**Hand-over after the visit to the valve customer**

They sell radiator valves to heating installers and want a thermostatic radiator head to go with them. It should hold a room at the temperature set by hand, with no battery or wiring. Volume is 500,000 a year.

**The valve (fixed)**
- M30 x 1.5 external thread, with a flat shoulder as the seat.
- A 19 mm hexagon stands inside the seat. The fitter must be able to bring the reading mark to within 20° of where he wants it.
- The pin is 4 mm or more across. The valve is shut when the pin is 11.5 mm from the seat.
- Shutting takes up to 75 N. The pin must never see more than 160 N, even in a closed-up house in summer at the lowest setting.
- The valve gets hot. The head lies horizontally.

**Control**
- Any setting from 8 °C (frost protection) to 26 °C.
- At 2 K below the closing temperature, the valve must be open by at least 0.3 mm.
- The 20 °C mark is to be true within 1 K on delivery.
- The setting must not creep under the valve's force.

**Room**
- No more than 95 mm from the seat at any setting, and nothing further than 35 mm from the valve's axis.
- No more than 160 g, ready to fit.

**Handling**
- Users force the dial: both ends of its turn must hold 8 Nm, as in EN 215.
- People lean on it: 80 N from the side must do no harm.
- Fitters tighten the connection by hand, and some use pliers.

**Surroundings**
- Rooms up to 40 °C; storage and empty houses from -20 to 50 °C.
- It often sits under a window. The dial should be white and stay white.

---

**What the valve and the summer ask for**

An opening of 0.3 mm in 2 K means at least 0.15 mm of stroke a kelvin, with 75 N behind it. The hardest case comes in summer. The dial is at its lowest setting and the house is at 50 °C, so the valve shut long ago and the sensor is still swelling. That movement has to go somewhere without putting more than 160 N on the pin. For the nut I assume 10 Nm, as pliers will give. For the side load I take 100 N.

**A liquid, because gas gives way**

A gas charge would swell more, but it is soft. At 75 N on a 135 mm² bellows it stands at about 6.6 bar absolute. A valve that needs 10 N more raises that by 0.74 bar, or 11%. Gas gains 0.34% a kelvin, so the closing point would move by some 33 K. A liquid hardly yields.

I choose 19.5 cm³ of ethyl acetate, which swells by about 0.135% a kelvin, or 26 mm³. The bellows is 15.8 mm outside and 10.4 mm inside, with an effective area of 135 mm², so the stroke is 0.195 mm a kelvin. A bellows of 16 mm mean diameter would lower the pressure, but with 201 mm² it gives only 0.13 mm and misses the target.

The capsule is a steel cup of 0.8 mm, closed by a 1.2 mm steel plate that carries the bellows. At 140 N it holds 140/135 = 1.04 MPa, or 10.4 bar. A flat cup end would see about 285 MPa at its edge, around the yield of drawing steel. Crowned to a 55 mm radius it sees 1.04 x 55/(2 x 0.8) = 36 MPa in its middle. The rounded edge also bends and sees more, which I have still to work out.

**Room for the liquid after the valve has shut**

A rigid spindle would load the pin and the capsule without limit. So the spindle telescopes: a hollow push rod slides into a pressure sleeve against a preloaded spring. The spring has 1.3 mm wire, is 7.2 mm across and has 30 active coils, which gives 4.7 N/mm. Compressed from 78.5 to 58.9 mm, it holds 93 N.

At 50 °C and the lowest setting the rod must go 8.7 mm into the sleeve: 6 mm of swelling, plus 3.1 mm of setting travel, less the 0.4 mm lift. That brings the spring to 134 N. With half the coils and the same preload it would be 175 N, which is too much. The long spring costs no length, because it stands inside the rod and the rod stands inside the bellows. The tips of the rod's arms end the overtravel at 10 mm.

A light return spring of 6 N draws the spindle back on cooling. It leaves 87 N for the pin.

**A dial that the valve cannot turn back**

The setting could lengthen the spindle by a small thread, or move the whole capsule on a large one. Either must travel about 5 mm within one turn. I allow 270°, so the lead is 6.6 mm. On a 12 mm spindle that is a helix of 10°, which greased plastic may not hold. On about 35 mm it is 3.5°, which locks at a friction of only 0.06.

So a cage carries the capsule and screws along the fixed socket on a two-start thread. A spring wire ring between them adds drag. The cage backs the capsule with two bars 12 mm wide, and its sides stay open to the air.

**Sitting on the valve**

Six teeth in the socket would place the mark only to within 30°. Twelve bring it to within 15°. The nut's flange pulls on a lip of the socket's foot. Six slits let the foot spring inward so that the nut snaps on and stays captive. At 10 Nm the nut pulls with about 1,850 N. On 74 mm² of lip that is 25 MPa.

A lug in the dial's skirt meets a block on the socket at both ends of the turn. At 22 mm radius, 8 Nm is 360 N, or about 24 MPa on 15 mm².

**A shell that breathes and comes off its core**

Eight vents, each 2.2 mm wide, let room air in to the capsule. The two lowest also catch the cage's hooks, which hold the handwheel on. The handwheel, skirt ring and lid are ASA, which keeps its white in daylight better than ABS.

A one-piece dial would trap its core, because the lug reaches in to 20.9 mm radius below a room of 24.8 mm. I therefore part the bulge at its widest line and add the skirt ring.

**Half a million a year**

The capsule with its liquid and the nut already weigh about 75 g, nearly half the allowance. The other large pieces are therefore moulded plastic. Socket, cage, rod and sleeve are PA6-GF30.

- The socket needs split slides for its thread, lip and pointer.
- The cage's thread is two short segments that the mould reaches through the open sides, so no core has to unscrew.
- The brass nut is hot forged with its flutes, then turned, threaded and nickel plated.
- The cup and plate are deep drawn and tinned for solder. The plate's fill hole is drilled and reamed.
- The springs are coiled, and the friction ring is bent from stainless wire.
- The bellows and the 2.5 mm ball that plugs the fill hole are bought.

**Putting it together**

1. Solder bellows, plate and cup. Fill the capsule under vacuum at 20 °C and press in the ball.
2. Put the long spring into the rod and snap the sleeve on.
3. Press the nut over the socket's foot and spread the wire ring into its groove.
4. Clip the capsule into the cage, then add the spindle and the return spring.
5. Screw in the greased socket until the spindle's face gauges right.
6. Snap the skirt ring to the handwheel. Press both on, in the splines that bring the 20 °C mark to the pointer.
7. Snap in the lid.

**Against the brief**

*Valve fit:* met. The thread is M30 x 1.5. The spindle's face stands at 11.9 mm at the 20 °C mark and reaches 11.5 mm about 2 K higher. It is 8 mm across. The mark comes to within 15°.

*Force:* met by calculation, with 87 N to shut. In the summer case the spring holds 134 N, and the pin sees slightly less.

*Opening:* met by estimate. The give of capsule and cage should leave about 0.18 mm a kelvin, or 0.36 mm in 2 K.

*Range:* met, at about 4.5 to 29 °C. The lowest stop is nearer to freezing than I would like. Before release, a lug about 25° longer at that end should raise it to about 7 °C.

*The 20 °C mark:* to be tested. Ticks alone would not show which setting is 20 °C, so the dial carries the figures 14, 17, 20, 23 and 26, and an 8 for frost protection round the back. Splines 9° apart leave an error of up to half a step, about 0.4 K. Of the 1 K allowed, 0.6 K remains for filling and gauging. Creep in the rod's hooks may later add about 0.8 K.

*Holding the setting:* met by the 3.5° helix, with the ring's drag on top.

*Size:* met. The head is 86.2 mm long when fully open, and the pointer reaches 30.3 mm from the axis.

*Mass:* met, at about 138 g with liquid.

*Tightening on a hot valve:* to be tested. The socket's lip sees 25 MPa at 10 Nm, and warm polyamide creeps.

*End stops:* not fully shown. At 8 Nm the faces see 24 MPa, about half the yield of ASA. The roots of lug and block, and the dogs that key the skirt ring to the handwheel, must still be calculated, and the whole is to be confirmed on samples.

*Side load:* to be tested. I estimate 55 MPa at the root of a cage bar at 100 N. At 250 N, the likely EN 215 test, the ends of the handwheel's keys would dent. That test is missed: passing it without lasting marks needs a stiffer cage, which the model doesn't have. How thick its bars and ring must be, and how broadly the keys' ends must bear, is still to be worked out.

*Rooms up to 40 °C:* met for the pin, as the spring then holds 93 + 6.7 x 4.7 = about 125 N, against 160 N. For the bellows it depends on its maker's answer, as in storage.

*Storage:* to be tested at both ends. At 50 °C and the lowest setting the bellows' folds run at about their yield, so its maker must confirm them. The overtravel is used up at about 56 °C. In the cold, the bellows' end has 4.7 mm to the crown and meets it near -4 °C. What happens from there to -20 °C needs a trial.

*White:* not shown yet. ASA is the right family, but the chosen grade's change of colour needs a light-ageing test, and a limit agreed with the customer.

design.py (build123d, millimetres) builds the pieces and their assembly, and ends with product, the parts list, where each made piece names the folder of its shop programs. Its other words: bodies: what moves as one, the first standing still; joins: how the copies of a body hold; joints: a tree, each at 0 in the pose drawn; holds_by: the pair that keeps a setting, or hand, or load; flexible: thin and springy; stops: copies that meet at the end of a range; springs: their two ends; order: each copy with the way it comes from, and how far; show: about six seconds of the product at work; stands: false if it is held, hung or bolted down; mounted: what a wall, door or bench holds; part_of: the larger machine; in_place: wound, tied or threaded where it sits; yearly: how many are made in a year; spec: the ratings, loads, sizes and flows of such a product; lead: screwed in along its way.

FILE: design.py
"""Thermostatic radiator head. Each piece lies along z, counted from the valve's seating face, with the pointer toward +x."""
import functools
import math

from build123d import *


PLAY, FIT = 0.3, 0.1  # a side, between moulded pieces that move, and that are snapped together

# Ring nut: M30 x 1.5, the standard radiator valve connection
NUT_THREAD, NUT_PITCH = 30, 1.5
NUT_R, NUT_L, NUT_CHAMFER = 17, 9, 0.4
FLUTES, FLUTE_R, FLUTE_DEPTH, CREST_ROUND = 24, 2.5, 0.75, 0.6
THREAD_L, RELIEF_R, FLANGE_Z, FLANGE_R, MOUTH_CHAMFER, LEAD_IN = 5.3, 15.15, 7.6, 13, 0.2, 0.5

# Socket
VALVE_HEX, TEETH_POINT, TEETH_RAKE = 19.1, 1.3, 42  # twelve pointed teeth take the valve insert's 19 mm hexagon, and run on to the ledge as ribs of the fingers
LIP_R, LIP_Z, LIP_RAMP, FOOT_R, FOOT_ROUND = 14, 2.6, 1, FLANGE_R - FIT, 0.8  # on the valve, the hexagon backs the fingers and the nut's flange hoops them
SLIT_ANGLES, SLIT_W, SLIT_TOP = range(30, 360, 60), 1.8, 16.9  # they lie between teeth, and run on through the neck so that the fingers can bend
SHOULDER_Z, BODY_R = NUT_L + PLAY, 16.5
LEDGE_Z, BODY_BORE, SOCKET_TOP = 11.4, 14.2, 41
POINTER_W, POINTER_ROOT, POINTER_T, POINTER_Z, POINTER_R, POINTER_BEND, POINTER_TIP = 5.5, 1.5, 1.4, 12.7, 30.2, 6.5, 23.5
GUSSET_R, GUSSET_Z, GUSSET_ARC = 22.5, 10, 7  # behind the pointer
STOP_BORE, STOP_R, STOP_Z, STOP_TOP, STOP_ARC = 21, 23.3, 15.2, 24, 36  # end stop of the handwheel, for the 8 Nm of EN 215
HOOP_R, HOOP_Z, HOOP_TOP = 20.4, 17.1, 19.9  # spreads the stop's load past the slits
GROOVE_R, GROOVE_Z, GROOVE_W, COLLAR_W, KEY_ARC = 16.35, 28.35, 2, 1, 27  # seat of the spring ring
GROOVE = (GROOVE_Z - GROOVE_W / 2, GROOVE_Z + GROOVE_W / 2)
NUT_TRAVEL = FLANGE_Z - LIP_Z  # the nut lies pushed back, and runs so far onto the valve until it clamps the lip

# Setting thread: two starts; a kelvin is 11 degrees of turn and 0.2 mm of travel
LEAD, STARTS, THREAD_DEPTH, ROOT_W, TIP_W = 6.6, 2, 1.4, 1.9, 1.15
TOOTH_Z, TOOTH_ARC, TOOTH_NOSE = 36, 90, 2
VALLEY_Z = TOOTH_Z - 0.15  # the springs push the cage outward, so the thread's play lies behind its teeth
TURN_SHUT, TURN_OPEN = -170, 100  # from the 20 C mark to 4.5 C and to 29 C
CREST_R = BODY_R + THREAD_DEPTH

# Sensor: 19.5 cm3 of ethyl acetate round a bellows of 135 mm2, rated 15 bar
CUP_T, CUP_R, CUP_Z, CUP_TOP, CUP_ROUND, CROWN_R = 0.8, 16.1, 48, 81, 4, 55
MOUTH_R, STEP_SLOPE, RIM_R, RIM_H = 16.45, 35, 16.7, 0.8  # the cup's mouth is flared to lead the plate in, and stepped to seat it
PLATE_T, PLATE_Z, PLATE_H, PLATE_ROUND, SOLDER_GAP = 1.2, 44, 9.5, 3.6, 0.05
BELLOWS_IN, BELLOWS_OUT, BELLOWS_FLANGE, BELLOWS_WALL, FOLDS = 5.2, 7.9, 8.3, 0.1, 25  # free, it is as long as at 30 C, so the stroke bends its folds both ways
FILL_AT, FILL_D, PLUG_D = 10.5, 2.4, 2.5
STROKE_HOT, STROKE_COLD = -6, 4  # at 50 C and at 0 C
BELLOWS_Z = PLATE_Z + PLATE_T

# Spindle
CLOSING, LIFT, FACE_R = 11.5, 0.4, 4  # the closing dimension of M30 x 1.5 valves, and the lift for 2 K
FACE_Z = CLOSING + LIFT
OVERTRAVEL = 10  # the lowest setting takes 8.7 of it at 50 C
ROD_TOP, ROD_CAP, ROD_R, ROD_WALL, ROD_SHOULDER = 75.4, 1.6, 5.05, 0.95, 37.5
ARM_ANGLES, ARM_W, ARM_R, ARM_T, BARB, CATCH_Z = range(0, 360, 90), 5.4, 7.2, 1.3, 0.9, 27.7
SLEEVE_Z, SLEEVE_FLOOR, SLEEVE_BORE, SLEEVE_R, SLEEVE_TOP, WINDOW_W = 12.9, 14.9, 7.4, 9.4, 30, 6.1
PIN_R, PIN_TOP = 2.1, 36
GATE_FLAT = BODY_BORE - 0.7  # a flat on the sleeve's flange keeps the gate's stub off the socket's bore
BARB_RAKE = 15  # the load draws the hooks in
ARM_END = SLEEVE_FLOOR + OVERTRAVEL

# Springs: wire, outside diameter, active coils, free length, fitted length
OVERTRAVEL_SPRING = (1.3, 7.2, 30, 78.5, ROD_TOP - ROD_CAP - SLEEVE_FLOOR)  # 93 N fitted, 140 N at full overtravel
RETURN_SPRING = (1.2, 26.5, 3, 30, CATCH_Z - LEDGE_Z)  # 6 N
RING_WIRE, RING_R, RING_ARC, RING_FREE = 1.8, 17.4, 330, -10  # the spring ring opens 0.55 a side when free, so its groove still keeps it; it rubs in the cage

# Cage
CAGE_Z, CAGE_RING_TOP, CAGE_R, CAGE_WALL, CAGE_HOLE, CAP_R, CAP_GAP = 24.1, 38, 20.6, 2.1, 9.5, 12.8, 0.2
CAGE_BORE, CONE_R, CONE_L = CREST_R + PLAY, 19.5, 1.6  # the cone at its mouth closes the spring ring
BAR_W, BAR_KNEE, SPLINE_W, SPLINE_R, SPLINE_Z, SPLINE_MOUTH = 12, 45.5, 1.8, 19.6, 32.5, 2.6
SPLINE_PITCH, CALIBRATION = 9, 45  # the handwheel goes on in steps of 0.8 K, up to 4 K (0.8 mm) either way
CLIP_ANGLES, CLIP_W, CLIP_T, CLIP_R = (57, 123, 237, 303), 3.4, 1, 16.05
CLIP_Z, CLIP_TOP = CUP_Z - 0.4, CUP_Z + 1.2
HOOK_W, HOOK_R, HOOK_BARB = 13, 19.8, 1.5  # with the keys' ends, the hooks keep the handwheel from tilting

SEAM_Z, SEAM_R, NOSE_Z, NOSE_ROUND, WALL = 32.5, 27.6, 83.7, 3.6, 2.4
BULB = [(SEAM_Z, SEAM_R, SEAM_R, SEAM_R), (38, 26.5, 27.1, 27.1), (44, 23.8, 25.8, 25.8), (50, 19.5, 24, 24), (56, 14.5, 22, 22)]  # z; radius at the scale, opposite it, at the sides
GRIP = [(40, 23, 25), (55, 22.6, 24), (70, 21.9, 22.4), (NOSE_Z, 20.1, 20.1)]  # z; radius at the vents, at the lands
GRIP_FIELD, FIELD_DEPTH = [(5.8, 55.2), (30, 54.9), (30, 77.6), (3.8, 77.3)], 0.3  # x, z
VENTS, VENT_Z, VENT_PITCH, VENT_W, VENT_END, VENT_STAGGER, VENT_ROUND = 4, 57.2, 6, 2.2, 7.8, 0.6, 0.5
SCALE_END, SCALE_END_R, SCALE_SPLAY = (7.9, 42.7), 3.3, 9
TICKS, TICK_STEP, TICK_FAN = (-2, -1, 1, 2), 11, 4.5  # one a kelvin, between the figures
TICK_R, TICK_Z, TICK_L, TICK_W, TICK_DEPTH = 25, 39.7, 2.8, 0.7, 0.3
FIGURES, FIGURE_R, FIGURE_Z, FIGURE_GRID = (8, 14, 17, 20, 23, 26), 25.8, 41.5, 0.8  # in C; the 8 lies on the back, outside the scale field
STROKES = {"a": (0, 0, 3, 1), "b": (2, 0, 3, 3), "c": (2, 2, 3, 5), "d": (0, 4, 3, 5), "e": (0, 2, 1, 5), "f": (0, 0, 1, 3), "g": (0, 2, 3, 3)}  # left, top, right, bottom on a grid of 3 by 5
DIGITS = {"0": "abcdef", "1": "bc", "2": "abged", "3": "abgcd", "4": "fgbc", "6": "afgedc", "7": "abc", "8": "abcdefg"}
RIB_ANGLES, RIB_R, RIB_W, RIB_Z = (22.5, 157.5, 202.5, 337.5), 18.2, 1.3, 59
KEY_ANGLES = [side + step for side in (90, 270) for step in (-SPLINE_PITCH, 0, SPLINE_PITCH)]  # ribs that stand in the cage's splines
GUIDE_ANGLES = [*RIB_ANGLES, *KEY_ANGLES]  # ribs that steady the wheel on the cage's ring
TONGUE_Z, TONGUE_R, TONGUE_BORE, BEAD_Z, BEAD = 28.5, 26, 24.8, 30, 0.45
LEDGE_R, LID_SEAT = 15, 82.5
HOOK_Z = VENT_Z - VENT_W / 2 + FIT

# Skirt ring
SKIRT_Z, SKIRT_R, SKIRT_KNEE, SEAM_BREAK = 18.6, 24.9, (26.7, 22), 0.2
SKIRT_BORE, LUG_R, LUG_T, LUG_Z, LUG_FLOOR, LUG_TOP = STOP_R + 2 * PLAY, CAGE_R + PLAY, 2.6, 15.7, 21.2, 27
LUG_ARC, LUG_ANGLE = 360 - (TURN_OPEN - TURN_SHUT) - STOP_ARC, 180 - (TURN_OPEN + TURN_SHUT) / 2
DOG_ANGLES, DOG_W, DOG_TOP = [LUG_ANGLE + step for step in (-23, 0, 23)], 3, 31.9  # they stand behind the lug, and pass its load straight to the handwheel

# Lid
LID_R, LID_DOME, ARC_R, ARC_W, ARC_SPAN = 16.3, 0.7, 12.4, 2, 140
LID_HOOK_W, LID_HOOK_T, LID_HOOK_END, LID_BARB, LID_CATCH = 8, 1.1, 79.85, 0.5, NOSE_Z - WALL - 0.15
LID_KEY_W, LID_KEY_H = 2.5, 0.7  # keeps the hooks clear of the cage's bars


def rise(length, degrees=0.6):
    """What a draft or slope adds over a length."""
    return length * math.tan(math.radians(degrees))


def turned(points, arc=360):
    """An (r, z) outline revolved about z: a ring, or a sector centred on +x."""
    with BuildPart() as ring:
        with BuildSketch(Plane.XZ):
            Polygon(*points, align=None)
        revolve(axis=Axis.Z, revolution_arc=arc)
    return ring.part.rotate(Axis.Z, -arc / 2)


def band(r0, r1, z0, z1, arc=360):
    return turned([(r0, z0), (r1, z0), (r1, z1), (r0, z1)], arc)


def spokes(r0, r1, width, z0, z1, angles, draft=0.6):
    """Radial bars at the angles, so wide at z0, and narrowing toward z1."""
    narrow = width / 2 - rise(abs(z1 - z0), draft)
    with BuildPart() as bar:
        with BuildSketch(Plane.YZ.offset(r0)):
            Polygon((-width / 2, z0), (width / 2, z0), (narrow, z1), (-narrow, z1), align=None)
        extrude(amount=r1 - r0, dir=(1, 0, 0))
    return [bar.part.rotate(Axis.Z, angle) for angle in angles]


def fingers(points, width, z0, z1, angles, draft=0.6):
    """Pieces of a ring, cut to the width of such bars."""
    finger = turned(points, 120) & spokes(1, SEAM_R, width, z0, z1, [0], draft)[0]
    return [finger.rotate(Axis.Z, angle) for angle in angles]


def helical(points, z, arc):
    """An outline (r, height) swept along the setting thread, which passes +x at z; one for each start."""
    with BuildPart() as ridge:
        with BuildLine():
            Helix(LEAD, LEAD * arc / 360, BODY_R)
        with BuildSketch(Plane.XZ):
            Polygon(*points, align=None)
        sweep(is_frenet=True)
    return [Pos(Z=z - LEAD * arc / 720) * ridge.part.rotate(Axis.Z, 360 * k / STARTS - arc / 2) for k in range(STARTS)]


def nut_section():
    with BuildSketch() as section:
        Circle(NUT_R)
        with PolarLocations(NUT_R - FLUTE_DEPTH + FLUTE_R, FLUTES):
            Circle(FLUTE_R, mode=Mode.SUBTRACT)
        fillet(section.vertices().filter_by(lambda v: abs(v.center().length - NUT_R) < 0.01), CREST_ROUND)
    return section.sketch


def make_ring_nut():
    r, edge = NUT_THREAD / 2, NUT_R - NUT_CHAMFER
    with BuildPart() as nut:
        extrude(nut_section(), NUT_L)
        add(turned([(r + MOUTH_CHAMFER, 0), (edge, 0), (edge + 2, 2), (edge + 2, NUT_L - 2), (edge, NUT_L), (FLANGE_R + LEAD_IN, NUT_L), (FLANGE_R, NUT_L - LEAD_IN),
                    (FLANGE_R, FLANGE_Z), (RELIEF_R, FLANGE_Z), (RELIEF_R, THREAD_L), (r, THREAD_L), (r, MOUTH_CHAMFER)]), mode=Mode.INTERSECT)
    return nut.part


def socket_outside():
    """Foot with the nut's lip, shoulder, body with its hoop, and the spring ring's groove between two collars."""
    low, high = GROOVE
    with BuildPart() as outside:
        add(turned([(0, 0), (FLANGE_R + PLAY, 0), (LIP_R, LIP_RAMP), (LIP_R, LIP_Z), (FOOT_R, LIP_Z), (FOOT_R, SHOULDER_Z), (BODY_R - 0.4, SHOULDER_Z + FIT), (BODY_R, SHOULDER_Z + 0.5),
                    (BODY_R, HOOP_Z), (HOOP_R, HOOP_Z + FIT), (HOOP_R, HOOP_TOP - 2 * FIT), (BODY_R, HOOP_TOP - FIT),
                    (BODY_R, low - 2 * COLLAR_W), (CREST_R, low - COLLAR_W), (CREST_R, low), (GROOVE_R, low), (GROOVE_R, high), (CREST_R, high),
                    (CREST_R, high + COLLAR_W), (0, high + COLLAR_W)]))
        fillet(outside.edges().filter_by(GeomType.CIRCLE).sort_by_distance((FOOT_R, 0, SHOULDER_Z))[0], FOOT_ROUND)
    return outside.part


def socket_bore():
    mouth = BODY_BORE + rise(SOCKET_TOP - LEDGE_Z)
    return turned([(0, LEDGE_Z), (BODY_BORE, LEDGE_Z), (mouth, SOCKET_TOP - LEAD_IN), (mouth + LEAD_IN, SOCKET_TOP), (0, SOCKET_TOP)])


def setting_thread():
    """The socket's unbroken thread, cut half a turn at a time; the last half turn is open upward, so that the ridges begin bluntly."""
    pitch, r = LEAD / STARTS, CREST_R + 0.4
    floor, mouth = (pitch - ROOT_W) / 2, (pitch - TIP_W) / 2 + 0.1
    valley = [(BODY_R, -floor), (r, -mouth), (r, mouth), (BODY_R, floor)]
    with BuildPart() as thread:
        add(band(0, CREST_R, GROOVE[1] + COLLAR_W, SOCKET_TOP))
        for k, outline in enumerate([valley] * 3 + [valley[:2] + [(r, pitch), (BODY_R, pitch)]]):
            add([Rot(Z=90) * half for half in helical(outline, VALLEY_Z + (k - 1.5) * pitch, 180)], mode=Mode.SUBTRACT)
        # The flanks are eased by a tenth where the mould splits
        with BuildSketch(Plane.XZ), Locations([(-FIT, VALLEY_Z + k * pitch) for k in (-1, 0, 1)]):
            Polygon(*valley, align=None)
            mirror(about=Plane.YZ)
        extrude(amount=BODY_R, both=True, mode=Mode.SUBTRACT)
    return thread.part


def make_socket():
    slits = spokes(VALVE_HEX / 2, CREST_R, SLIT_W, 0, SLIT_TOP, SLIT_ANGLES)
    with BuildPart() as stop:
        with BuildSketch(Plane.XZ), Locations((0, STOP_Z)):
            Rectangle(SEAM_R, STOP_TOP - STOP_Z, align=Align.MIN)
        extrude(amount=STOP_R / 2, both=True, taper=0.6)
        add(turned([(BODY_R - 1, STOP_Z + FIT), (STOP_R, HOOP_Z), (STOP_R, STOP_TOP), (STOP_BORE + FIT, STOP_TOP), (STOP_BORE, HOOP_TOP - FIT), (BODY_R - 1, HOOP_TOP + FIT)], STOP_ARC), mode=Mode.INTERSECT)
    with BuildPart() as socket:
        add(setting_thread())
        add(socket_outside())
        # Key between the spring ring's ends, and the block that stops the handwheel
        add(band(BODY_R - 1, CREST_R, *GROOVE, KEY_ARC))
        add(stop.part)
        # Pointer, on its gusset
        add(turned([(BODY_R - 1, GUSSET_Z), (GUSSET_R, POINTER_Z - 1), (GUSSET_R, POINTER_Z + 1), (BODY_R - 1, POINTER_Z + 1)], GUSSET_ARC))
        with BuildSketch(Plane.XZ) as hook:
            Polygon((BODY_R - 1, POINTER_Z), (POINTER_R, POINTER_Z), (POINTER_R, POINTER_TIP - 1.5), (POINTER_R - 0.9, POINTER_TIP), (POINTER_R - POINTER_T, POINTER_TIP),
                    (POINTER_R - POINTER_T, POINTER_Z + POINTER_ROOT), (BODY_R - 1, POINTER_Z + POINTER_ROOT), align=None)
            fillet(hook.vertices().sort_by_distance((POINTER_R, POINTER_Z))[0], POINTER_BEND)
            fillet(hook.vertices().sort_by_distance((POINTER_R - POINTER_T, POINTER_Z + POINTER_ROOT))[0], POINTER_BEND - POINTER_T)
        extrude(amount=POINTER_W / 2, both=True)
        with BuildSketch(Plane.YZ.offset(POINTER_R)):
            Polygon((0.4, POINTER_TIP + 0.5), (POINTER_W / 2 + 0.5, POINTER_TIP - 6), (POINTER_W / 2 + 0.5, POINTER_TIP + 0.5), align=None)
            mirror(about=Plane.YZ)
        extrude(amount=-POINTER_BEND, mode=Mode.SUBTRACT)
        # Bore with the spring's ledge, teeth for the valve, and slits that let the foot spring and keep the valve's heat away
        add(socket_bore(), mode=Mode.SUBTRACT)
        for turn in (0, 30):
            for z, taper in ((LEDGE_Z, 0.6), (TEETH_POINT, TEETH_RAKE)):
                with BuildSketch(Plane.XY.offset(z)):
                    RegularPolygon(VALVE_HEX / 2, 6, major_radius=False, rotation=turn)
                extrude(amount=-z, taper=-taper, mode=Mode.SUBTRACT)
        add([slit.fillet(SLIT_W / 3, slit.edges().filter_by(lambda edge: edge.length > SLIT_W).group_by(Axis.Z)[-1]) for slit in slits], mode=Mode.SUBTRACT)
    return socket.part


def crowned(wall, grow):
    """A round body that stands on the sensor's crown at z = 0, grown by so much; its wall runs on through the (r, z) points."""
    r = CUP_R + grow
    knuckle = (r, CROWN_R - math.sqrt((CROWN_R + grow)**2 - r**2))
    with BuildPart() as form:
        with BuildSketch(Plane.XZ) as outline:
            with BuildLine():
                TangentArc((0, -grow), knuckle, tangent=(1, 0))
                Polyline(knuckle, *wall, (0, wall[-1][1]), (0, -grow))
            make_face()
            fillet(outline.vertices().sort_by_distance(knuckle)[0], CUP_ROUND + grow)
        revolve(axis=Axis.Z)
    return form.part


def cup_form(depth, grow=0):
    """The sensor cup's outside, standing on its crown at z = 0, with the step on which the plate's rim seats; grown by so much all round."""
    seat = CUP_TOP - PLATE_Z - PLATE_H + rise(SOLDER_GAP, 90 - STEP_SLOPE) - rise(CUP_T + grow, STEP_SLOPE / 2)
    rim = CUP_TOP - CUP_Z
    wall = [(CUP_R, seat - rise(MOUTH_R - CUP_R, 90 - STEP_SLOPE)), (MOUTH_R, seat), (MOUTH_R, rim - RIM_H), (RIM_R, rim)] + [(RIM_R, depth)] * (depth > rim)
    return crowned([(r + grow, z) for r, z in wall], grow)


def plate_form(depth, grow=0):
    """The sensor plate's outside, standing on its floor at z = 0; grown by so much all round."""
    with BuildPart() as form:
        add(band(0, MOUTH_R - CUP_T - SOLDER_GAP + grow, -grow, depth))
        fillet(form.edges().sort_by(Axis.Z)[0], PLATE_ROUND + grow)
    return form.part


def make_sensor_cup():
    with BuildPart() as cup:
        add(cup_form(CUP_TOP - CUP_Z))
        add(cup_form(CUP_TOP - CUP_Z, -CUP_T), mode=Mode.SUBTRACT)
    return cup.part


def make_sensor_plate():
    with BuildPart() as plate:
        add(plate_form(PLATE_H))
        add(plate_form(PLATE_H, -PLATE_T), mode=Mode.SUBTRACT)
        Hole(BELLOWS_IN)
        with Locations((FILL_AT, 0)):
            Hole(FILL_D / 2)
    return plate.part


def make_bellows():
    half, length = BELLOWS_WALL / 2, ROD_TOP - BELLOWS_Z
    step = (length - 1) / (2 * FOLDS)
    folds = [(r, 0.8 + step * (2 * k + up)) for k in range(FOLDS) for r, up in ((BELLOWS_IN + half, 0), (BELLOWS_OUT - half, 0), (BELLOWS_OUT - half, 1), (BELLOWS_IN + half, 1))]
    with BuildPart() as bellows:
        with BuildSketch(Plane.XZ):
            with BuildLine():
                FilletPolyline((BELLOWS_FLANGE, half), (BELLOWS_IN + half, half), *folds, (BELLOWS_IN + half, length + half), (0, length + half), radius=0.28)
                offset(amount=half, kind=Kind.ARC)
            make_face()
            split(bisect_by=Plane.YZ)
        revolve(axis=Axis.Z)
    return bellows.part


def make_fill_plug():
    with BuildPart() as plug:
        Sphere(PLUG_D / 2)
    return plug.part


def make_push_rod():
    top, bore, draft = ROD_SHOULDER + ROD_CAP, ROD_R - ROD_WALL, rise(ROD_TOP - ROD_SHOULDER, 0.55)
    with BuildPart() as rod:
        add(turned([(bore, ROD_SHOULDER), (ARM_R - FIT, ROD_SHOULDER), (ARM_R - 2 * FIT, top), (ROD_R + 0.6, top), (ROD_R, top + 0.6), (ROD_R - draft, ROD_TOP - 0.6),
                    (ROD_R - draft - 0.6, ROD_TOP), (0, ROD_TOP), (0, ROD_TOP - ROD_CAP), (bore - draft, ROD_TOP - ROD_CAP)]))
        # Hooks that hold the sleeve against the spring; their tips end the overtravel
        add(fingers([(ARM_R - ARM_T - 0.15, ROD_SHOULDER), (ARM_R - ARM_T, ARM_END), (ARM_R - FIT, ARM_END), (ARM_R + BARB, CATCH_Z - 0.6), (ARM_R + BARB, CATCH_Z + rise(BARB, BARB_RAKE)),
                     (ARM_R, CATCH_Z), (ARM_R - FIT, ROD_SHOULDER)], ARM_W, ROD_SHOULDER, ARM_END, ARM_ANGLES))
    return rod.part


def sleeve_windows():
    seat = (ARM_R + BARB + PLAY, CATCH_Z + rise(BARB + PLAY, BARB_RAKE))
    return fingers([(ARM_R - 0.2, FACE_Z), (SLEEVE_R + 1, FACE_Z), (SLEEVE_R + 1, CATCH_Z), seat, (ARM_R, CATCH_Z)], WINDOW_W, FACE_Z, SLEEVE_TOP, ARM_ANGLES)

def make_pressure_sleeve():
    with BuildPart() as sleeve:
        # Face for the valve's pin, cup, flange that runs in the socket, and a pin that guides the spring
        add(turned([(0, FACE_Z), (FACE_R, FACE_Z), (FACE_R + 1, SLEEVE_Z), (SLEEVE_R - 1, SLEEVE_Z), (SLEEVE_R - 0.2, SLEEVE_Z + 0.8), (SLEEVE_R, CATCH_Z),
                    (BODY_BORE - FIT, CATCH_Z), (BODY_BORE - FIT, SLEEVE_TOP), (SLEEVE_BORE + 0.5, SLEEVE_TOP), (SLEEVE_BORE, SLEEVE_TOP - 0.8), (SLEEVE_BORE - 0.12, SLEEVE_FLOOR),
                    (PIN_R, SLEEVE_FLOOR), (PIN_R - 0.2, PIN_TOP - 1), (PIN_R - 0.7, PIN_TOP), (0, PIN_TOP)]))
        add(sleeve_windows(), mode=Mode.SUBTRACT)
        split(bisect_by=Plane.YZ.offset(GATE_FLAT), keep=Keep.BOTTOM)
    return sleeve.part


def coil(wire, outer, coils, free, fitted):
    with BuildPart() as spring:
        add(band(outer / 2 - wire, outer / 2, 0, fitted))
    return spring.part


def make_overtravel_spring():
    return coil(*OVERTRAVEL_SPRING)


def make_return_spring():
    return coil(*RETURN_SPRING)


def make_spring_ring():
    with BuildPart() as ring:
        with BuildSketch(Plane.XZ), Locations((RING_R, 0)):
            Circle(RING_WIRE / 2)
        revolve(axis=Axis.Z, revolution_arc=RING_ARC)
    return ring.part

def cage_dome(grow, r):
    """The room in the cage above its ring, or grown by the wall its outside; r: the radius at the ring."""
    return Pos(Z=CUP_TOP) * Rot(X=180) * crowned([(r - FIT, CUP_TOP - BAR_KNEE), (r, CUP_TOP - CAGE_RING_TOP)], grow)


def cage_room():
    """The cap stands clear of the sensor's crown, so that the load goes straight into the bars."""
    dome = cage_dome(0, CAGE_BORE)
    return dome + (Pos(Z=CAP_GAP) * dome & band(0, CAP_R, CUP_Z, NOSE_Z))


def cage_bars():
    return spokes(-CAGE_R, CAGE_R, BAR_W, CAGE_RING_TOP, NOSE_Z, [90])


def thread_teeth():
    """The cage's two segments of the setting thread, pointed at both ends."""
    with BuildPart() as point:
        with BuildSketch(Plane.YZ.offset(BODY_R - 1)):
            Polygon((0, 0.3), (-TOOTH_NOSE, ROOT_W / 2), (-TOOTH_NOSE, ROOT_W), (0, ROOT_W), align=None)
            mirror(about=Plane.XZ)
        extrude(amount=CAGE_R - BODY_R)
    with BuildPart() as teeth:
        add(helical([(CAGE_BORE + 0.4, -ROOT_W / 2 - 0.1), (CAGE_BORE + 0.4, ROOT_W / 2 + 0.1), (BODY_R + PLAY, TIP_W / 2), (BODY_R + PLAY, -TIP_W / 2)], 0, TOOTH_ARC))
        end = Pos(Z=LEAD * TOOTH_ARC / 720) * Rot(Z=TOOTH_ARC / 2) * Pos(Y=FIT) * point.part
        add([Rot(Z=side) * Rot(X=flip) * end for side in (0, 180) for flip in (0, 180)], mode=Mode.SUBTRACT)
    return Pos(Z=TOOTH_Z) * teeth.part


def make_cage():
    slots = {angle + step for angle in KEY_ANGLES for step in range(-CALIBRATION, CALIBRATION + 1, SPLINE_PITCH)}
    slot = [(SPLINE_R + FIT, SPLINE_Z), (CAGE_R + 1, SPLINE_Z), (CAGE_R + 1, CAGE_RING_TOP), (SPLINE_R, CAGE_RING_TOP)]
    with BuildPart() as cage:
        # Two bars that back the sensor, tied by a cap: the sides stay open to the air
        add(cage_bars())
        add(band(0, CAP_R, CUP_Z, NOSE_Z))
        add(cage_dome(CAGE_WALL, SPLINE_R), mode=Mode.INTERSECT)
        add([cage_room(), band(0, CAGE_HOLE, CUP_Z, NOSE_Z)], mode=Mode.SUBTRACT)
        # Ring with the cone for the spring ring, flared splines for the handwheel, and the thread
        add(turned([(CONE_R, CAGE_Z), (CAGE_R, CAGE_Z), (CAGE_R - 0.15, CAGE_RING_TOP), (CAGE_BORE, CAGE_RING_TOP), (CAGE_BORE + 0.12, CAGE_Z + CONE_L)]))
        add(fingers(slot, SPLINE_W, CAGE_RING_TOP, SPLINE_Z, slots), mode=Mode.SUBTRACT)
        add(fingers(slot, SPLINE_MOUTH, CAGE_RING_TOP, CAGE_RING_TOP - 1, slots, draft=30), mode=Mode.SUBTRACT)
        add(thread_teeth())
        # Clips under the sensor's rim, and hooks that catch in the handwheel's first vents
        add(fingers([(CAGE_BORE, CAGE_RING_TOP), (CAGE_BORE + CLIP_T + FIT, CAGE_RING_TOP), (CAGE_BORE + CLIP_T - FIT, CLIP_Z - 0.8), (RIM_R + 1.2, CLIP_TOP), (RIM_R + 0.15, CLIP_TOP), (RIM_R + FIT, CLIP_Z),
                     (CLIP_R, CLIP_Z), (CLIP_R, CLIP_Z - 0.5), (CAGE_BORE - FIT, CLIP_Z - 2.4)], CLIP_W, CAGE_RING_TOP, CLIP_TOP, CLIP_ANGLES))
        add(fingers([(CAGE_BORE, CAGE_RING_TOP), (HOOK_R, CAGE_RING_TOP), (HOOK_R, HOOK_Z), (HOOK_R + HOOK_BARB, HOOK_Z), (HOOK_R + HOOK_BARB, HOOK_Z + 0.5),
                     (HOOK_R, HOOK_Z + 2), (CAGE_BORE + 0.25, HOOK_Z + 2)], HOOK_W, CAGE_RING_TOP, NOSE_Z, (0, 180)))
    return cage.part


@functools.cache
def bulb(inset):
    with BuildPart() as body:
        for z, near, far, side in BULB:
            with BuildSketch(Plane.XY.offset(z)), Locations(((near - far) / 2, 0)):
                Ellipse(side - inset, (near + far) / 2 - inset, rotation=-90)
        loft()
    return body.part


@functools.cache
def grip(inset):
    with BuildPart() as body:
        for z, vents, lands in GRIP:
            with BuildSketch(Plane.XY.offset(min(z, NOSE_Z - inset))):
                Ellipse(lands - inset, vents - inset, rotation=-90)
        loft()
        fillet(body.faces().sort_by(Axis.Z)[-1].edges(), NOSE_ROUND - inset)
    return body.part


def rib(r, start):
    """A rib inside the handwheel, from its start to the nose, drafted for the core."""
    with BuildPart() as blade:
        for z in (start, NOSE_Z):
            with BuildSketch(Plane.XY.offset(z)), Locations((r - rise(z - start), 0)):
                Rectangle(10, RIB_W + 2 * rise(z - start, 0.5), align=(Align.MIN, Align.CENTER))
        loft()
    return blade.part


@functools.cache
def wheel_room(wall):
    with BuildPart() as room:
        add(bulb(wall))
        add(grip(wall))
        add(band(0, SEAM_R, TONGUE_Z, SEAM_Z))
        r = TONGUE_BORE + WALL - wall
        add(turned([(0, TONGUE_Z), (r, TONGUE_Z), (r - rise(NOSE_Z - TONGUE_Z, 1), NOSE_Z), (0, NOSE_Z)]), mode=Mode.INTERSECT)
        add([rib(CAGE_R + FIT, TONGUE_Z).rotate(Axis.Z, angle) for angle in GUIDE_ANGLES], mode=Mode.SUBTRACT)
        add([rib(SPLINE_R + PLAY, SPLINE_Z).rotate(Axis.Z, angle) for angle in KEY_ANGLES], mode=Mode.SUBTRACT)
    return room.part


def splayed_slot(end, radius, back, front):
    """A round-ended slot across the wheel that opens toward +x, its walls splayed by so many degrees."""
    with BuildPart() as slot:
        with BuildSketch(Plane.XZ):
            with BuildLine():
                arc = CenterArc(end, radius, 90 + front, 180 - front - back)
                Polyline(arc @ 0, arc @ 0 - (arc % 0) * SEAM_R, arc @ 1 + (arc % 1) * SEAM_R, arc @ 1)
            make_face()
        extrude(amount=2 * SEAM_R, both=True)
    return slot.part


def tongue():
    return turned([(0, TONGUE_Z), (TONGUE_R - 0.2, TONGUE_Z), (TONGUE_R + BEAD, BEAD_Z - 0.3), (TONGUE_R + BEAD, BEAD_Z), (TONGUE_R, BEAD_Z + 0.3), (TONGUE_R, SEAM_Z), (0, SEAM_Z)])


def tongue_notches():
    return spokes(TONGUE_BORE - 1, SEAM_R, DOG_W + FIT, TONGUE_Z, DOG_TOP + PLAY, DOG_ANGLES)


def figure(number):
    """A figure of the dial, cut along x as the mould's slides draw; it is read from the nose, so its head points to the valve."""
    angle, digits = (20 - number) * TICK_STEP, str(number)
    back = 180 if angle > 90 else 0
    with BuildPart() as strokes:
        with BuildSketch(Plane.YZ):
            for k, digit in enumerate(digits):
                for left, top, right, bottom in [STROKES[name] for name in DIGITS[digit]]:
                    y0, y1 = [FIGURE_R * math.sin(math.radians(angle - back) - (4 * k + u - 2 * len(digits) + 0.5) * FIGURE_GRID / FIGURE_R) for u in (right, left)]
                    with Locations((y0, FIGURE_Z + (top - 2.5) * FIGURE_GRID)):
                        Rectangle(y1 - y0, (bottom - top) * FIGURE_GRID, align=Align.MIN)
        extrude(amount=SEAM_R)
    return strokes.part.rotate(Axis.Z, back)


def make_handwheel():
    with BuildPart() as fields:
        with BuildSketch(Plane.XZ):
            Polygon(*GRIP_FIELD, align=None)
            mirror(about=Plane.YZ)
        extrude(amount=SEAM_R, both=True)
        add(grip(FIELD_DEPTH), mode=Mode.SUBTRACT)
    with BuildPart() as scale_field:
        add(splayed_slot(SCALE_END, SCALE_END_R, SCALE_SPLAY, 1))
        add([bulb(FIELD_DEPTH), grip(FIELD_DEPTH)], mode=Mode.SUBTRACT)
    with BuildPart() as ticks:
        with BuildSketch(Plane.YZ):
            for k in TICKS:
                with Locations((TICK_R * math.sin(math.radians(k * TICK_STEP)), TICK_Z)):
                    Rectangle(TICK_W, TICK_L, rotation=TICK_FAN * k)
        extrude(amount=SEAM_R)
        add([figure(number) for number in FIGURES])
        add(bulb(FIELD_DEPTH + TICK_DEPTH), mode=Mode.SUBTRACT)
    with BuildPart() as wheel:
        # Bulb with the scale field, its ticks and figures, oval grip with its two fields, tongue for the skirt ring
        add([bulb(0), grip(0)])
        add([scale_field.part, ticks.part, fields.part], mode=Mode.SUBTRACT)
        add(tongue())
        add(wheel_room(WALL), mode=Mode.SUBTRACT)
        vents = [splayed_slot((VENT_END - k * VENT_STAGGER, VENT_Z + k * VENT_PITCH), VENT_W / 2, 0.6, 0.6) for k in range(VENTS)]
        add(vents + [vent.rotate(Axis.Z, 180) for vent in vents], mode=Mode.SUBTRACT)
        skin = grip(FIELD_DEPTH).shell()
        fillet(wheel.edges(Select.NEW).filter_by(lambda edge: skin.distance_to(edge @ 0.5) < FIT), VENT_ROUND)
        # Ribs that tie the louvres
        add([rib(RIB_R, RIB_Z).rotate(Axis.Z, angle) & wheel_room(WALL - 0.1) for angle in RIB_ANGLES])
        # Keyed seat for the lid, notches for the skirt ring's dogs
        add(turned([(0, NOSE_Z - WALL - 1), (LEDGE_R, NOSE_Z - WALL - 1), (LEDGE_R, LID_SEAT), (LID_R + FIT, LID_SEAT), (LID_R + 2 * FIT, NOSE_Z + 1), (0, NOSE_Z + 1)]), mode=Mode.SUBTRACT)
        add(spokes(LEDGE_R - 1, LID_R - FIT, LID_KEY_W + PLAY, LID_SEAT, NOSE_Z - WALL - FIT, (90, 270)), mode=Mode.SUBTRACT)
        add(tongue_notches(), mode=Mode.SUBTRACT)
    return wheel.part


def make_skirt_ring():
    bore, half = TONGUE_R + FIT, rise(SEAM_R, LUG_ARC / 2)
    with BuildPart() as sector:
        with BuildSketch(Plane.XY.offset(SKIRT_Z)) as wedge:
            Polygon((0, 0), (SEAM_R, -half), (SEAM_R, half), align=None)
        extrude(amount=TONGUE_Z - SKIRT_Z, taper=0.6)
        extrude(wedge.sketch, LUG_Z - SKIRT_Z)
    with BuildPart() as lug:
        # A curved wall on a floor, braced to the ring at both ends
        inner, outer, knee = LUG_R + FIT, LUG_R + LUG_T, (SKIRT_KNEE[0] - 1, SKIRT_KNEE[1])
        add(turned([(LUG_R, LUG_Z), (SKIRT_BORE, LUG_Z), (SKIRT_R - 0.2, SKIRT_Z), (SKIRT_R, LUG_FLOOR), (outer, LUG_FLOOR), (outer - FIT, LUG_TOP), (inner, LUG_TOP)], 120))
        add(fingers([(inner + 1, SKIRT_Z), (SKIRT_R - 0.5, SKIRT_Z + 0.5), knee, (bore + 0.4, TONGUE_Z - 0.5), (TONGUE_BORE, TONGUE_Z - 0.5), (inner + 1, LUG_TOP)],
                    2 * DOG_W, SKIRT_Z, TONGUE_Z, (-LUG_ARC / 2, LUG_ARC / 2)))
        add(sector.part, mode=Mode.INTERSECT)
    with BuildPart() as skirt:
        with BuildSketch(Plane.XZ):
            with BuildLine():
                Spline((SKIRT_R, SKIRT_Z), SKIRT_KNEE, (SEAM_R, SEAM_Z - SEAM_BREAK), tangents=((1, 1.2), (0.02, 1)))
                Polyline((SEAM_R, SEAM_Z - SEAM_BREAK), (SEAM_R - SEAM_BREAK, SEAM_Z), (bore + 0.3, SEAM_Z), (bore, SEAM_Z - 0.6), (bore, BEAD_Z + 0.25), (bore + BEAD - 0.05, BEAD_Z),
                         (bore + BEAD - 0.05, BEAD_Z - 0.4), (bore - 0.2, TONGUE_Z - 0.2), (SKIRT_R, SKIRT_KNEE[1] + 0.6), (SKIRT_BORE + 0.6, LUG_FLOOR), (SKIRT_BORE, SKIRT_Z + 0.8),
                         (SKIRT_BORE, SKIRT_Z), (SKIRT_R, SKIRT_Z))
            make_face()
        revolve(axis=Axis.Z)
        # Lug that ends the turn at the socket's block, and dogs that key the ring to the handwheel
        add(lug.part.rotate(Axis.Z, LUG_ANGLE))
        add(fingers([(TONGUE_BORE, SKIRT_KNEE[1]), (bore + 0.7, TONGUE_Z), (bore + 0.7, DOG_TOP), (TONGUE_BORE + FIT, DOG_TOP)], DOG_W, SKIRT_KNEE[1], DOG_TOP, DOG_ANGLES))
    return skirt.part


def make_lid():
    r = LEDGE_R - FIT
    with BuildPart() as lid:
        with BuildSketch(Plane.XZ):
            with BuildLine():
                TangentArc((0, NOSE_Z + LID_DOME), (LID_R - SEAM_BREAK, NOSE_Z), tangent=(1, 0))
                Polyline((LID_R - SEAM_BREAK, NOSE_Z), (LID_R, NOSE_Z - SEAM_BREAK), (LID_R, LID_SEAT), (0, LID_SEAT), (0, NOSE_Z + LID_DOME))
            make_face()
        revolve(axis=Axis.Z)
        # Two arc slots; the rim outside them springs, and carries the hooks
        with BuildSketch(Plane.XY.offset(LID_SEAT)):
            for angle in (0, 180):
                SlotArc(Edge.make_circle(ARC_R, start_angle=angle - ARC_SPAN / 2, end_angle=angle + ARC_SPAN / 2), ARC_W)
        extrude(amount=WALL, mode=Mode.SUBTRACT)
        add(fingers([(r - LID_HOOK_T, LID_SEAT), (r - LID_HOOK_T + 0.05, LID_HOOK_END), (r - 0.2, LID_HOOK_END), (r + LID_BARB, LID_CATCH - 0.3), (r + LID_BARB, LID_CATCH),
                     (r, LID_CATCH), (r, LID_SEAT)], LID_HOOK_W, LID_SEAT, LID_HOOK_END, (0, 180)))
        add(spokes(r, LID_R - PLAY, LID_KEY_W, LID_SEAT, LID_SEAT - LID_KEY_H, (90, 270)))
    return lid.part


AXIS, HEAD = [1, 0, 0], Plane((0, 0, SEAM_R), x_dir=(0, 0, 1), z_dir=(1, 0, 0)).location


def on_axis(z):
    return [z, 0, SEAM_R]


if __name__ == "__main__":
    assembly = Compound(children=[
        HEAD * make_socket(),  # Socket-1
        HEAD * make_ring_nut(),  # Ring nut-1
        HEAD * Location((0, 0, GROOVE_Z), (0, 0, 180 - RING_ARC / 2)) * make_spring_ring(),  # Spring ring-1
        HEAD * Location((0, 0, LEDGE_Z)) * make_return_spring(),  # Return spring-1
        HEAD * make_push_rod(),  # Push rod-1
        HEAD * make_pressure_sleeve(),  # Pressure sleeve-1
        HEAD * Location((0, 0, SLEEVE_FLOOR)) * make_overtravel_spring(),  # Overtravel spring-1
        HEAD * make_cage(),  # Cage-1
        HEAD * Location((0, 0, CUP_TOP), (180, 0, 0)) * make_sensor_cup(),  # Sensor cup-1
        HEAD * Location((0, 0, PLATE_Z)) * make_sensor_plate(),  # Sensor plate-1
        HEAD * Location((0, 0, BELLOWS_Z)) * make_bellows(),  # Bellows-1
        HEAD * Location((FILL_AT, 0, PLATE_Z + PLATE_T / 2)) * make_fill_plug(),  # Fill plug-1
        HEAD * make_handwheel(),  # Handwheel-1
        HEAD * make_skirt_ring(),  # Skirt ring-1
        HEAD * make_lid(),  # Lid-1
    ])

WHITE, DARK, BACK = "#e4e4e4 plastic", "#38383a plastic", [-1, 0, 0]
product = {
    "name": "Thermostatic radiator head",
    "yearly": 500000,
    "pieces": {
        "Socket": {"folder": "socket", "material": "PA6-GF30", "finish": DARK},
        "Ring nut": {"folder": "ring_nut", "material": "brass CW617N", "finish": "nickel"},
        "Spring ring": {"folder": "spring_ring", "material": "stainless spring steel 301", "finish": "stainless steel", "flexible": True},
        "Return spring": {"folder": "return_spring", "material": "spring steel", "finish": "blackened steel"},
        "Push rod": {"folder": "push_rod", "material": "PA6-GF30", "finish": DARK},
        "Pressure sleeve": {"folder": "pressure_sleeve", "material": "PA6-GF30", "finish": DARK},
        "Overtravel spring": {"folder": "overtravel_spring", "material": "spring steel", "finish": "blackened steel"},
        "Cage": {"folder": "cage", "material": "PA6-GF30", "finish": WHITE},
        "Sensor cup": {"folder": "sensor_cup", "material": "steel DC01", "finish": "tin"},
        "Sensor plate": {"folder": "sensor_plate", "material": "steel DC01", "finish": "tin"},
        "Bellows": {"bought": "hydroformed bellows 15.8 x 10.4 x 0.1, 25 folds, 28 long, one end closed", "material": "phosphor bronze", "finish": "copper", "grams": 5.5, "flexible": True},
        "Fill plug": {"bought": "BALL 2.5"},
        "Handwheel": {"folder": "handwheel", "material": "ASA", "finish": WHITE},
        "Skirt ring": {"folder": "skirt_ring", "material": "ASA", "finish": WHITE},
        "Lid": {"folder": "lid", "material": "ASA", "finish": WHITE},
    },
    "bodies": {
        "socket": ["Socket-1", "Spring ring-1", "Return spring-1"],
        "nut": ["Ring nut-1"],
        "wheel": ["Cage-1", "Sensor cup-1", "Sensor plate-1", "Bellows-1", "Fill plug-1", "Handwheel-1", "Skirt ring-1", "Lid-1"],
        "rod": ["Push rod-1", "Overtravel spring-1"],
        "sleeve": ["Pressure sleeve-1"],
    },
    "joins": [
        ["Bellows-1", "Sensor plate-1", "solder"],
        ["Sensor plate-1", "Sensor cup-1", "solder"],
        # The capsule is filled under vacuum at 20 C, with the bellows' end held at its gauge depth from the crown; its 17.5 g of liquid are no piece here
        ["Fill plug-1", "Sensor plate-1", "press"],  # cold, while the capsule is still under the liquid: the hard ball beds into the reamed hole and its tin
        ["Sensor cup-1", "Cage-1", "snap"],
        ["Skirt ring-1", "Handwheel-1", "snap"],
        ["Handwheel-1", "Cage-1", "snap"],  # the hooks hold it on, and the ribs carry the torque
        ["Lid-1", "Handwheel-1", "snap"],
        ["Socket-1", "Ring nut-1", "snap"],  # only captive: the nut turns and slides behind the lip
        ["Push rod-1", "Pressure sleeve-1", "snap"],  # only captive: the two telescope
    ],
    "joints": [
        # The greased thread locks itself, and the spring ring adds its drag
        {"name": "setting", "type": "screw", "on": "socket", "moves": "wheel", "at": on_axis(TOOTH_Z), "axis": AXIS, "pitch": LEAD, "range": [TURN_SHUT, TURN_OPEN], "holds_by": ["Spring ring-1", "Cage-1"]},
        # The liquid swells and shortens the bellows, which drives the rod; the valve's spring and the return spring bring it back.
        # Its ends are temperatures and no stops
        {"name": "stroke", "type": "slide", "on": "wheel", "moves": "rod", "at": on_axis(CUP_Z), "axis": AXIS, "range": [STROKE_HOT, STROKE_COLD], "holds_by": "load"},
        # Once the valve has seated, the rod slides on into the sleeve
        {"name": "overtravel", "type": "slide", "on": "rod", "moves": "sleeve", "at": on_axis(CATCH_Z), "axis": AXIS, "range": [0, OVERTRAVEL], "holds_by": "load"},
        {"name": "nut", "type": "turn-slide", "on": "socket", "moves": "nut", "at": on_axis(FLANGE_Z), "axis": AXIS, "range": [-NUT_TRAVEL, PLAY]},
    ],

    "stops": [
        {"joint": "setting", "at": TURN_SHUT, "between": ["Skirt ring-1", "Socket-1"]},
        {"joint": "setting", "at": TURN_OPEN, "between": ["Skirt ring-1", "Socket-1"]},
        {"joint": "overtravel", "at": 0, "between": ["Pressure sleeve-1", "Push rod-1"]},
        {"joint": "overtravel", "at": OVERTRAVEL, "between": ["Pressure sleeve-1", "Push rod-1"]},
        {"joint": "nut.slide", "at": -NUT_TRAVEL, "between": ["Ring nut-1", "Socket-1"]},
        {"joint": "nut.slide", "at": PLAY, "between": ["Ring nut-1", "Socket-1"]},
    ],
    "springs": [
        {"copy": "Return spring-1", "from": ["socket", on_axis(LEDGE_Z)], "to": ["sleeve", on_axis(CATCH_Z)]},
        {"copy": "Overtravel spring-1", "from": ["sleeve", on_axis(SLEEVE_FLOOR)], "to": ["rod", on_axis(ROD_TOP - ROD_CAP)]},
        {"copy": "Bellows-1", "from": ["wheel", on_axis(BELLOWS_Z)], "to": ["rod", on_axis(ROD_TOP)]},  # the liquid round it does the pushing
    ],
    "order": [
        {"group": "sensor", "steps": [
            {"put": ["Sensor plate-1"]},
            {"put": ["Bellows-1"], "from": AXIS, "travel": 10},
            {"put": ["Sensor cup-1"], "from": AXIS, "travel": 36},
            {"put": ["Fill plug-1"], "from": BACK, "travel": 5}]},
        {"group": "spindle", "steps": [
            {"put": ["Push rod-1"]},
            {"put": ["Overtravel spring-1"], "from": BACK, "travel": 55},
            {"put": ["Pressure sleeve-1"], "from": BACK, "travel": 25}]},
        {"group": "base", "steps": [
            {"put": ["Socket-1"]},
            {"put": ["Ring nut-1"], "from": BACK, "travel": 12},
            {"put": ["Spring ring-1"], "in_place": "opened"}]},  # spread over the thread, it snaps into its groove; the cage's cone closes it further
        {"group": "shell", "steps": [{"put": ["Handwheel-1"]}, {"put": ["Skirt ring-1"], "from": BACK, "travel": 10}]},
        {"put": ["Cage-1"]},
        {"put": ["@sensor"], "from": BACK, "travel": 60},
        {"put": ["@spindle"], "from": BACK, "travel": 58},
        {"put": ["Return spring-1"], "from": BACK, "travel": 20},
        {"put": ["@base"], "path": [[-LEAD, 0, 0], [-30, 0, 0]], "lead": LEAD, "at": on_axis(TOOTH_Z)},  # screwed in until the spindle's face gauges right
        {"put": ["@shell"], "path": [[27, 0, 0], [0, 0, -2 * PLAY], [41, 0, 0]]},  # off centre until the lug is past the hook, then into the splines that bring the 20 C mark to the pointer
        {"put": ["Lid-1"], "from": AXIS, "travel": 10},
    ],
    "show": [
        {"move": {"setting": TURN_OPEN}, "seconds": 0.8},
        {"move": {"nut.slide": -NUT_TRAVEL, "nut.turn": -360 * NUT_TRAVEL / NUT_PITCH}, "seconds": 1.4},
        {"move": {"setting": TURN_SHUT}, "seconds": 1.6},
        {"move": {"stroke": STROKE_HOT, "overtravel": -STROKE_HOT - TURN_SHUT / 360 * LEAD - LIFT}, "seconds": 1},
        {"move": {"stroke": 0, "overtravel": 0}, "seconds": 0.8},
        {"move": {"setting": 0}, "seconds": 1},
    ],
    "spec": {
        "size": [84.5, 55, 58],
        "grams": 120,  # without the liquid
        "mates": [["Ring nut-1", "M30x1.5"]],
        "loads": [
            {"on": "Pressure sleeve-1", "newtons": 140, "way": AXIS, "at": on_axis(FACE_Z)},
            {"on": "Handwheel-1", "newtons": 100, "way": [0, 1, 0], "at": [65, -22, SEAM_R]},
            {"joint": "setting", "newton_metres": 8},
            {"in": "Sensor cup-1", "bar": 15},
        ],
    },
    "stands": False,

    "mounted": ["Socket-1"],  # the ring nut clamps it on the valve
    "part_of": "thermostatic radiator valve",
}
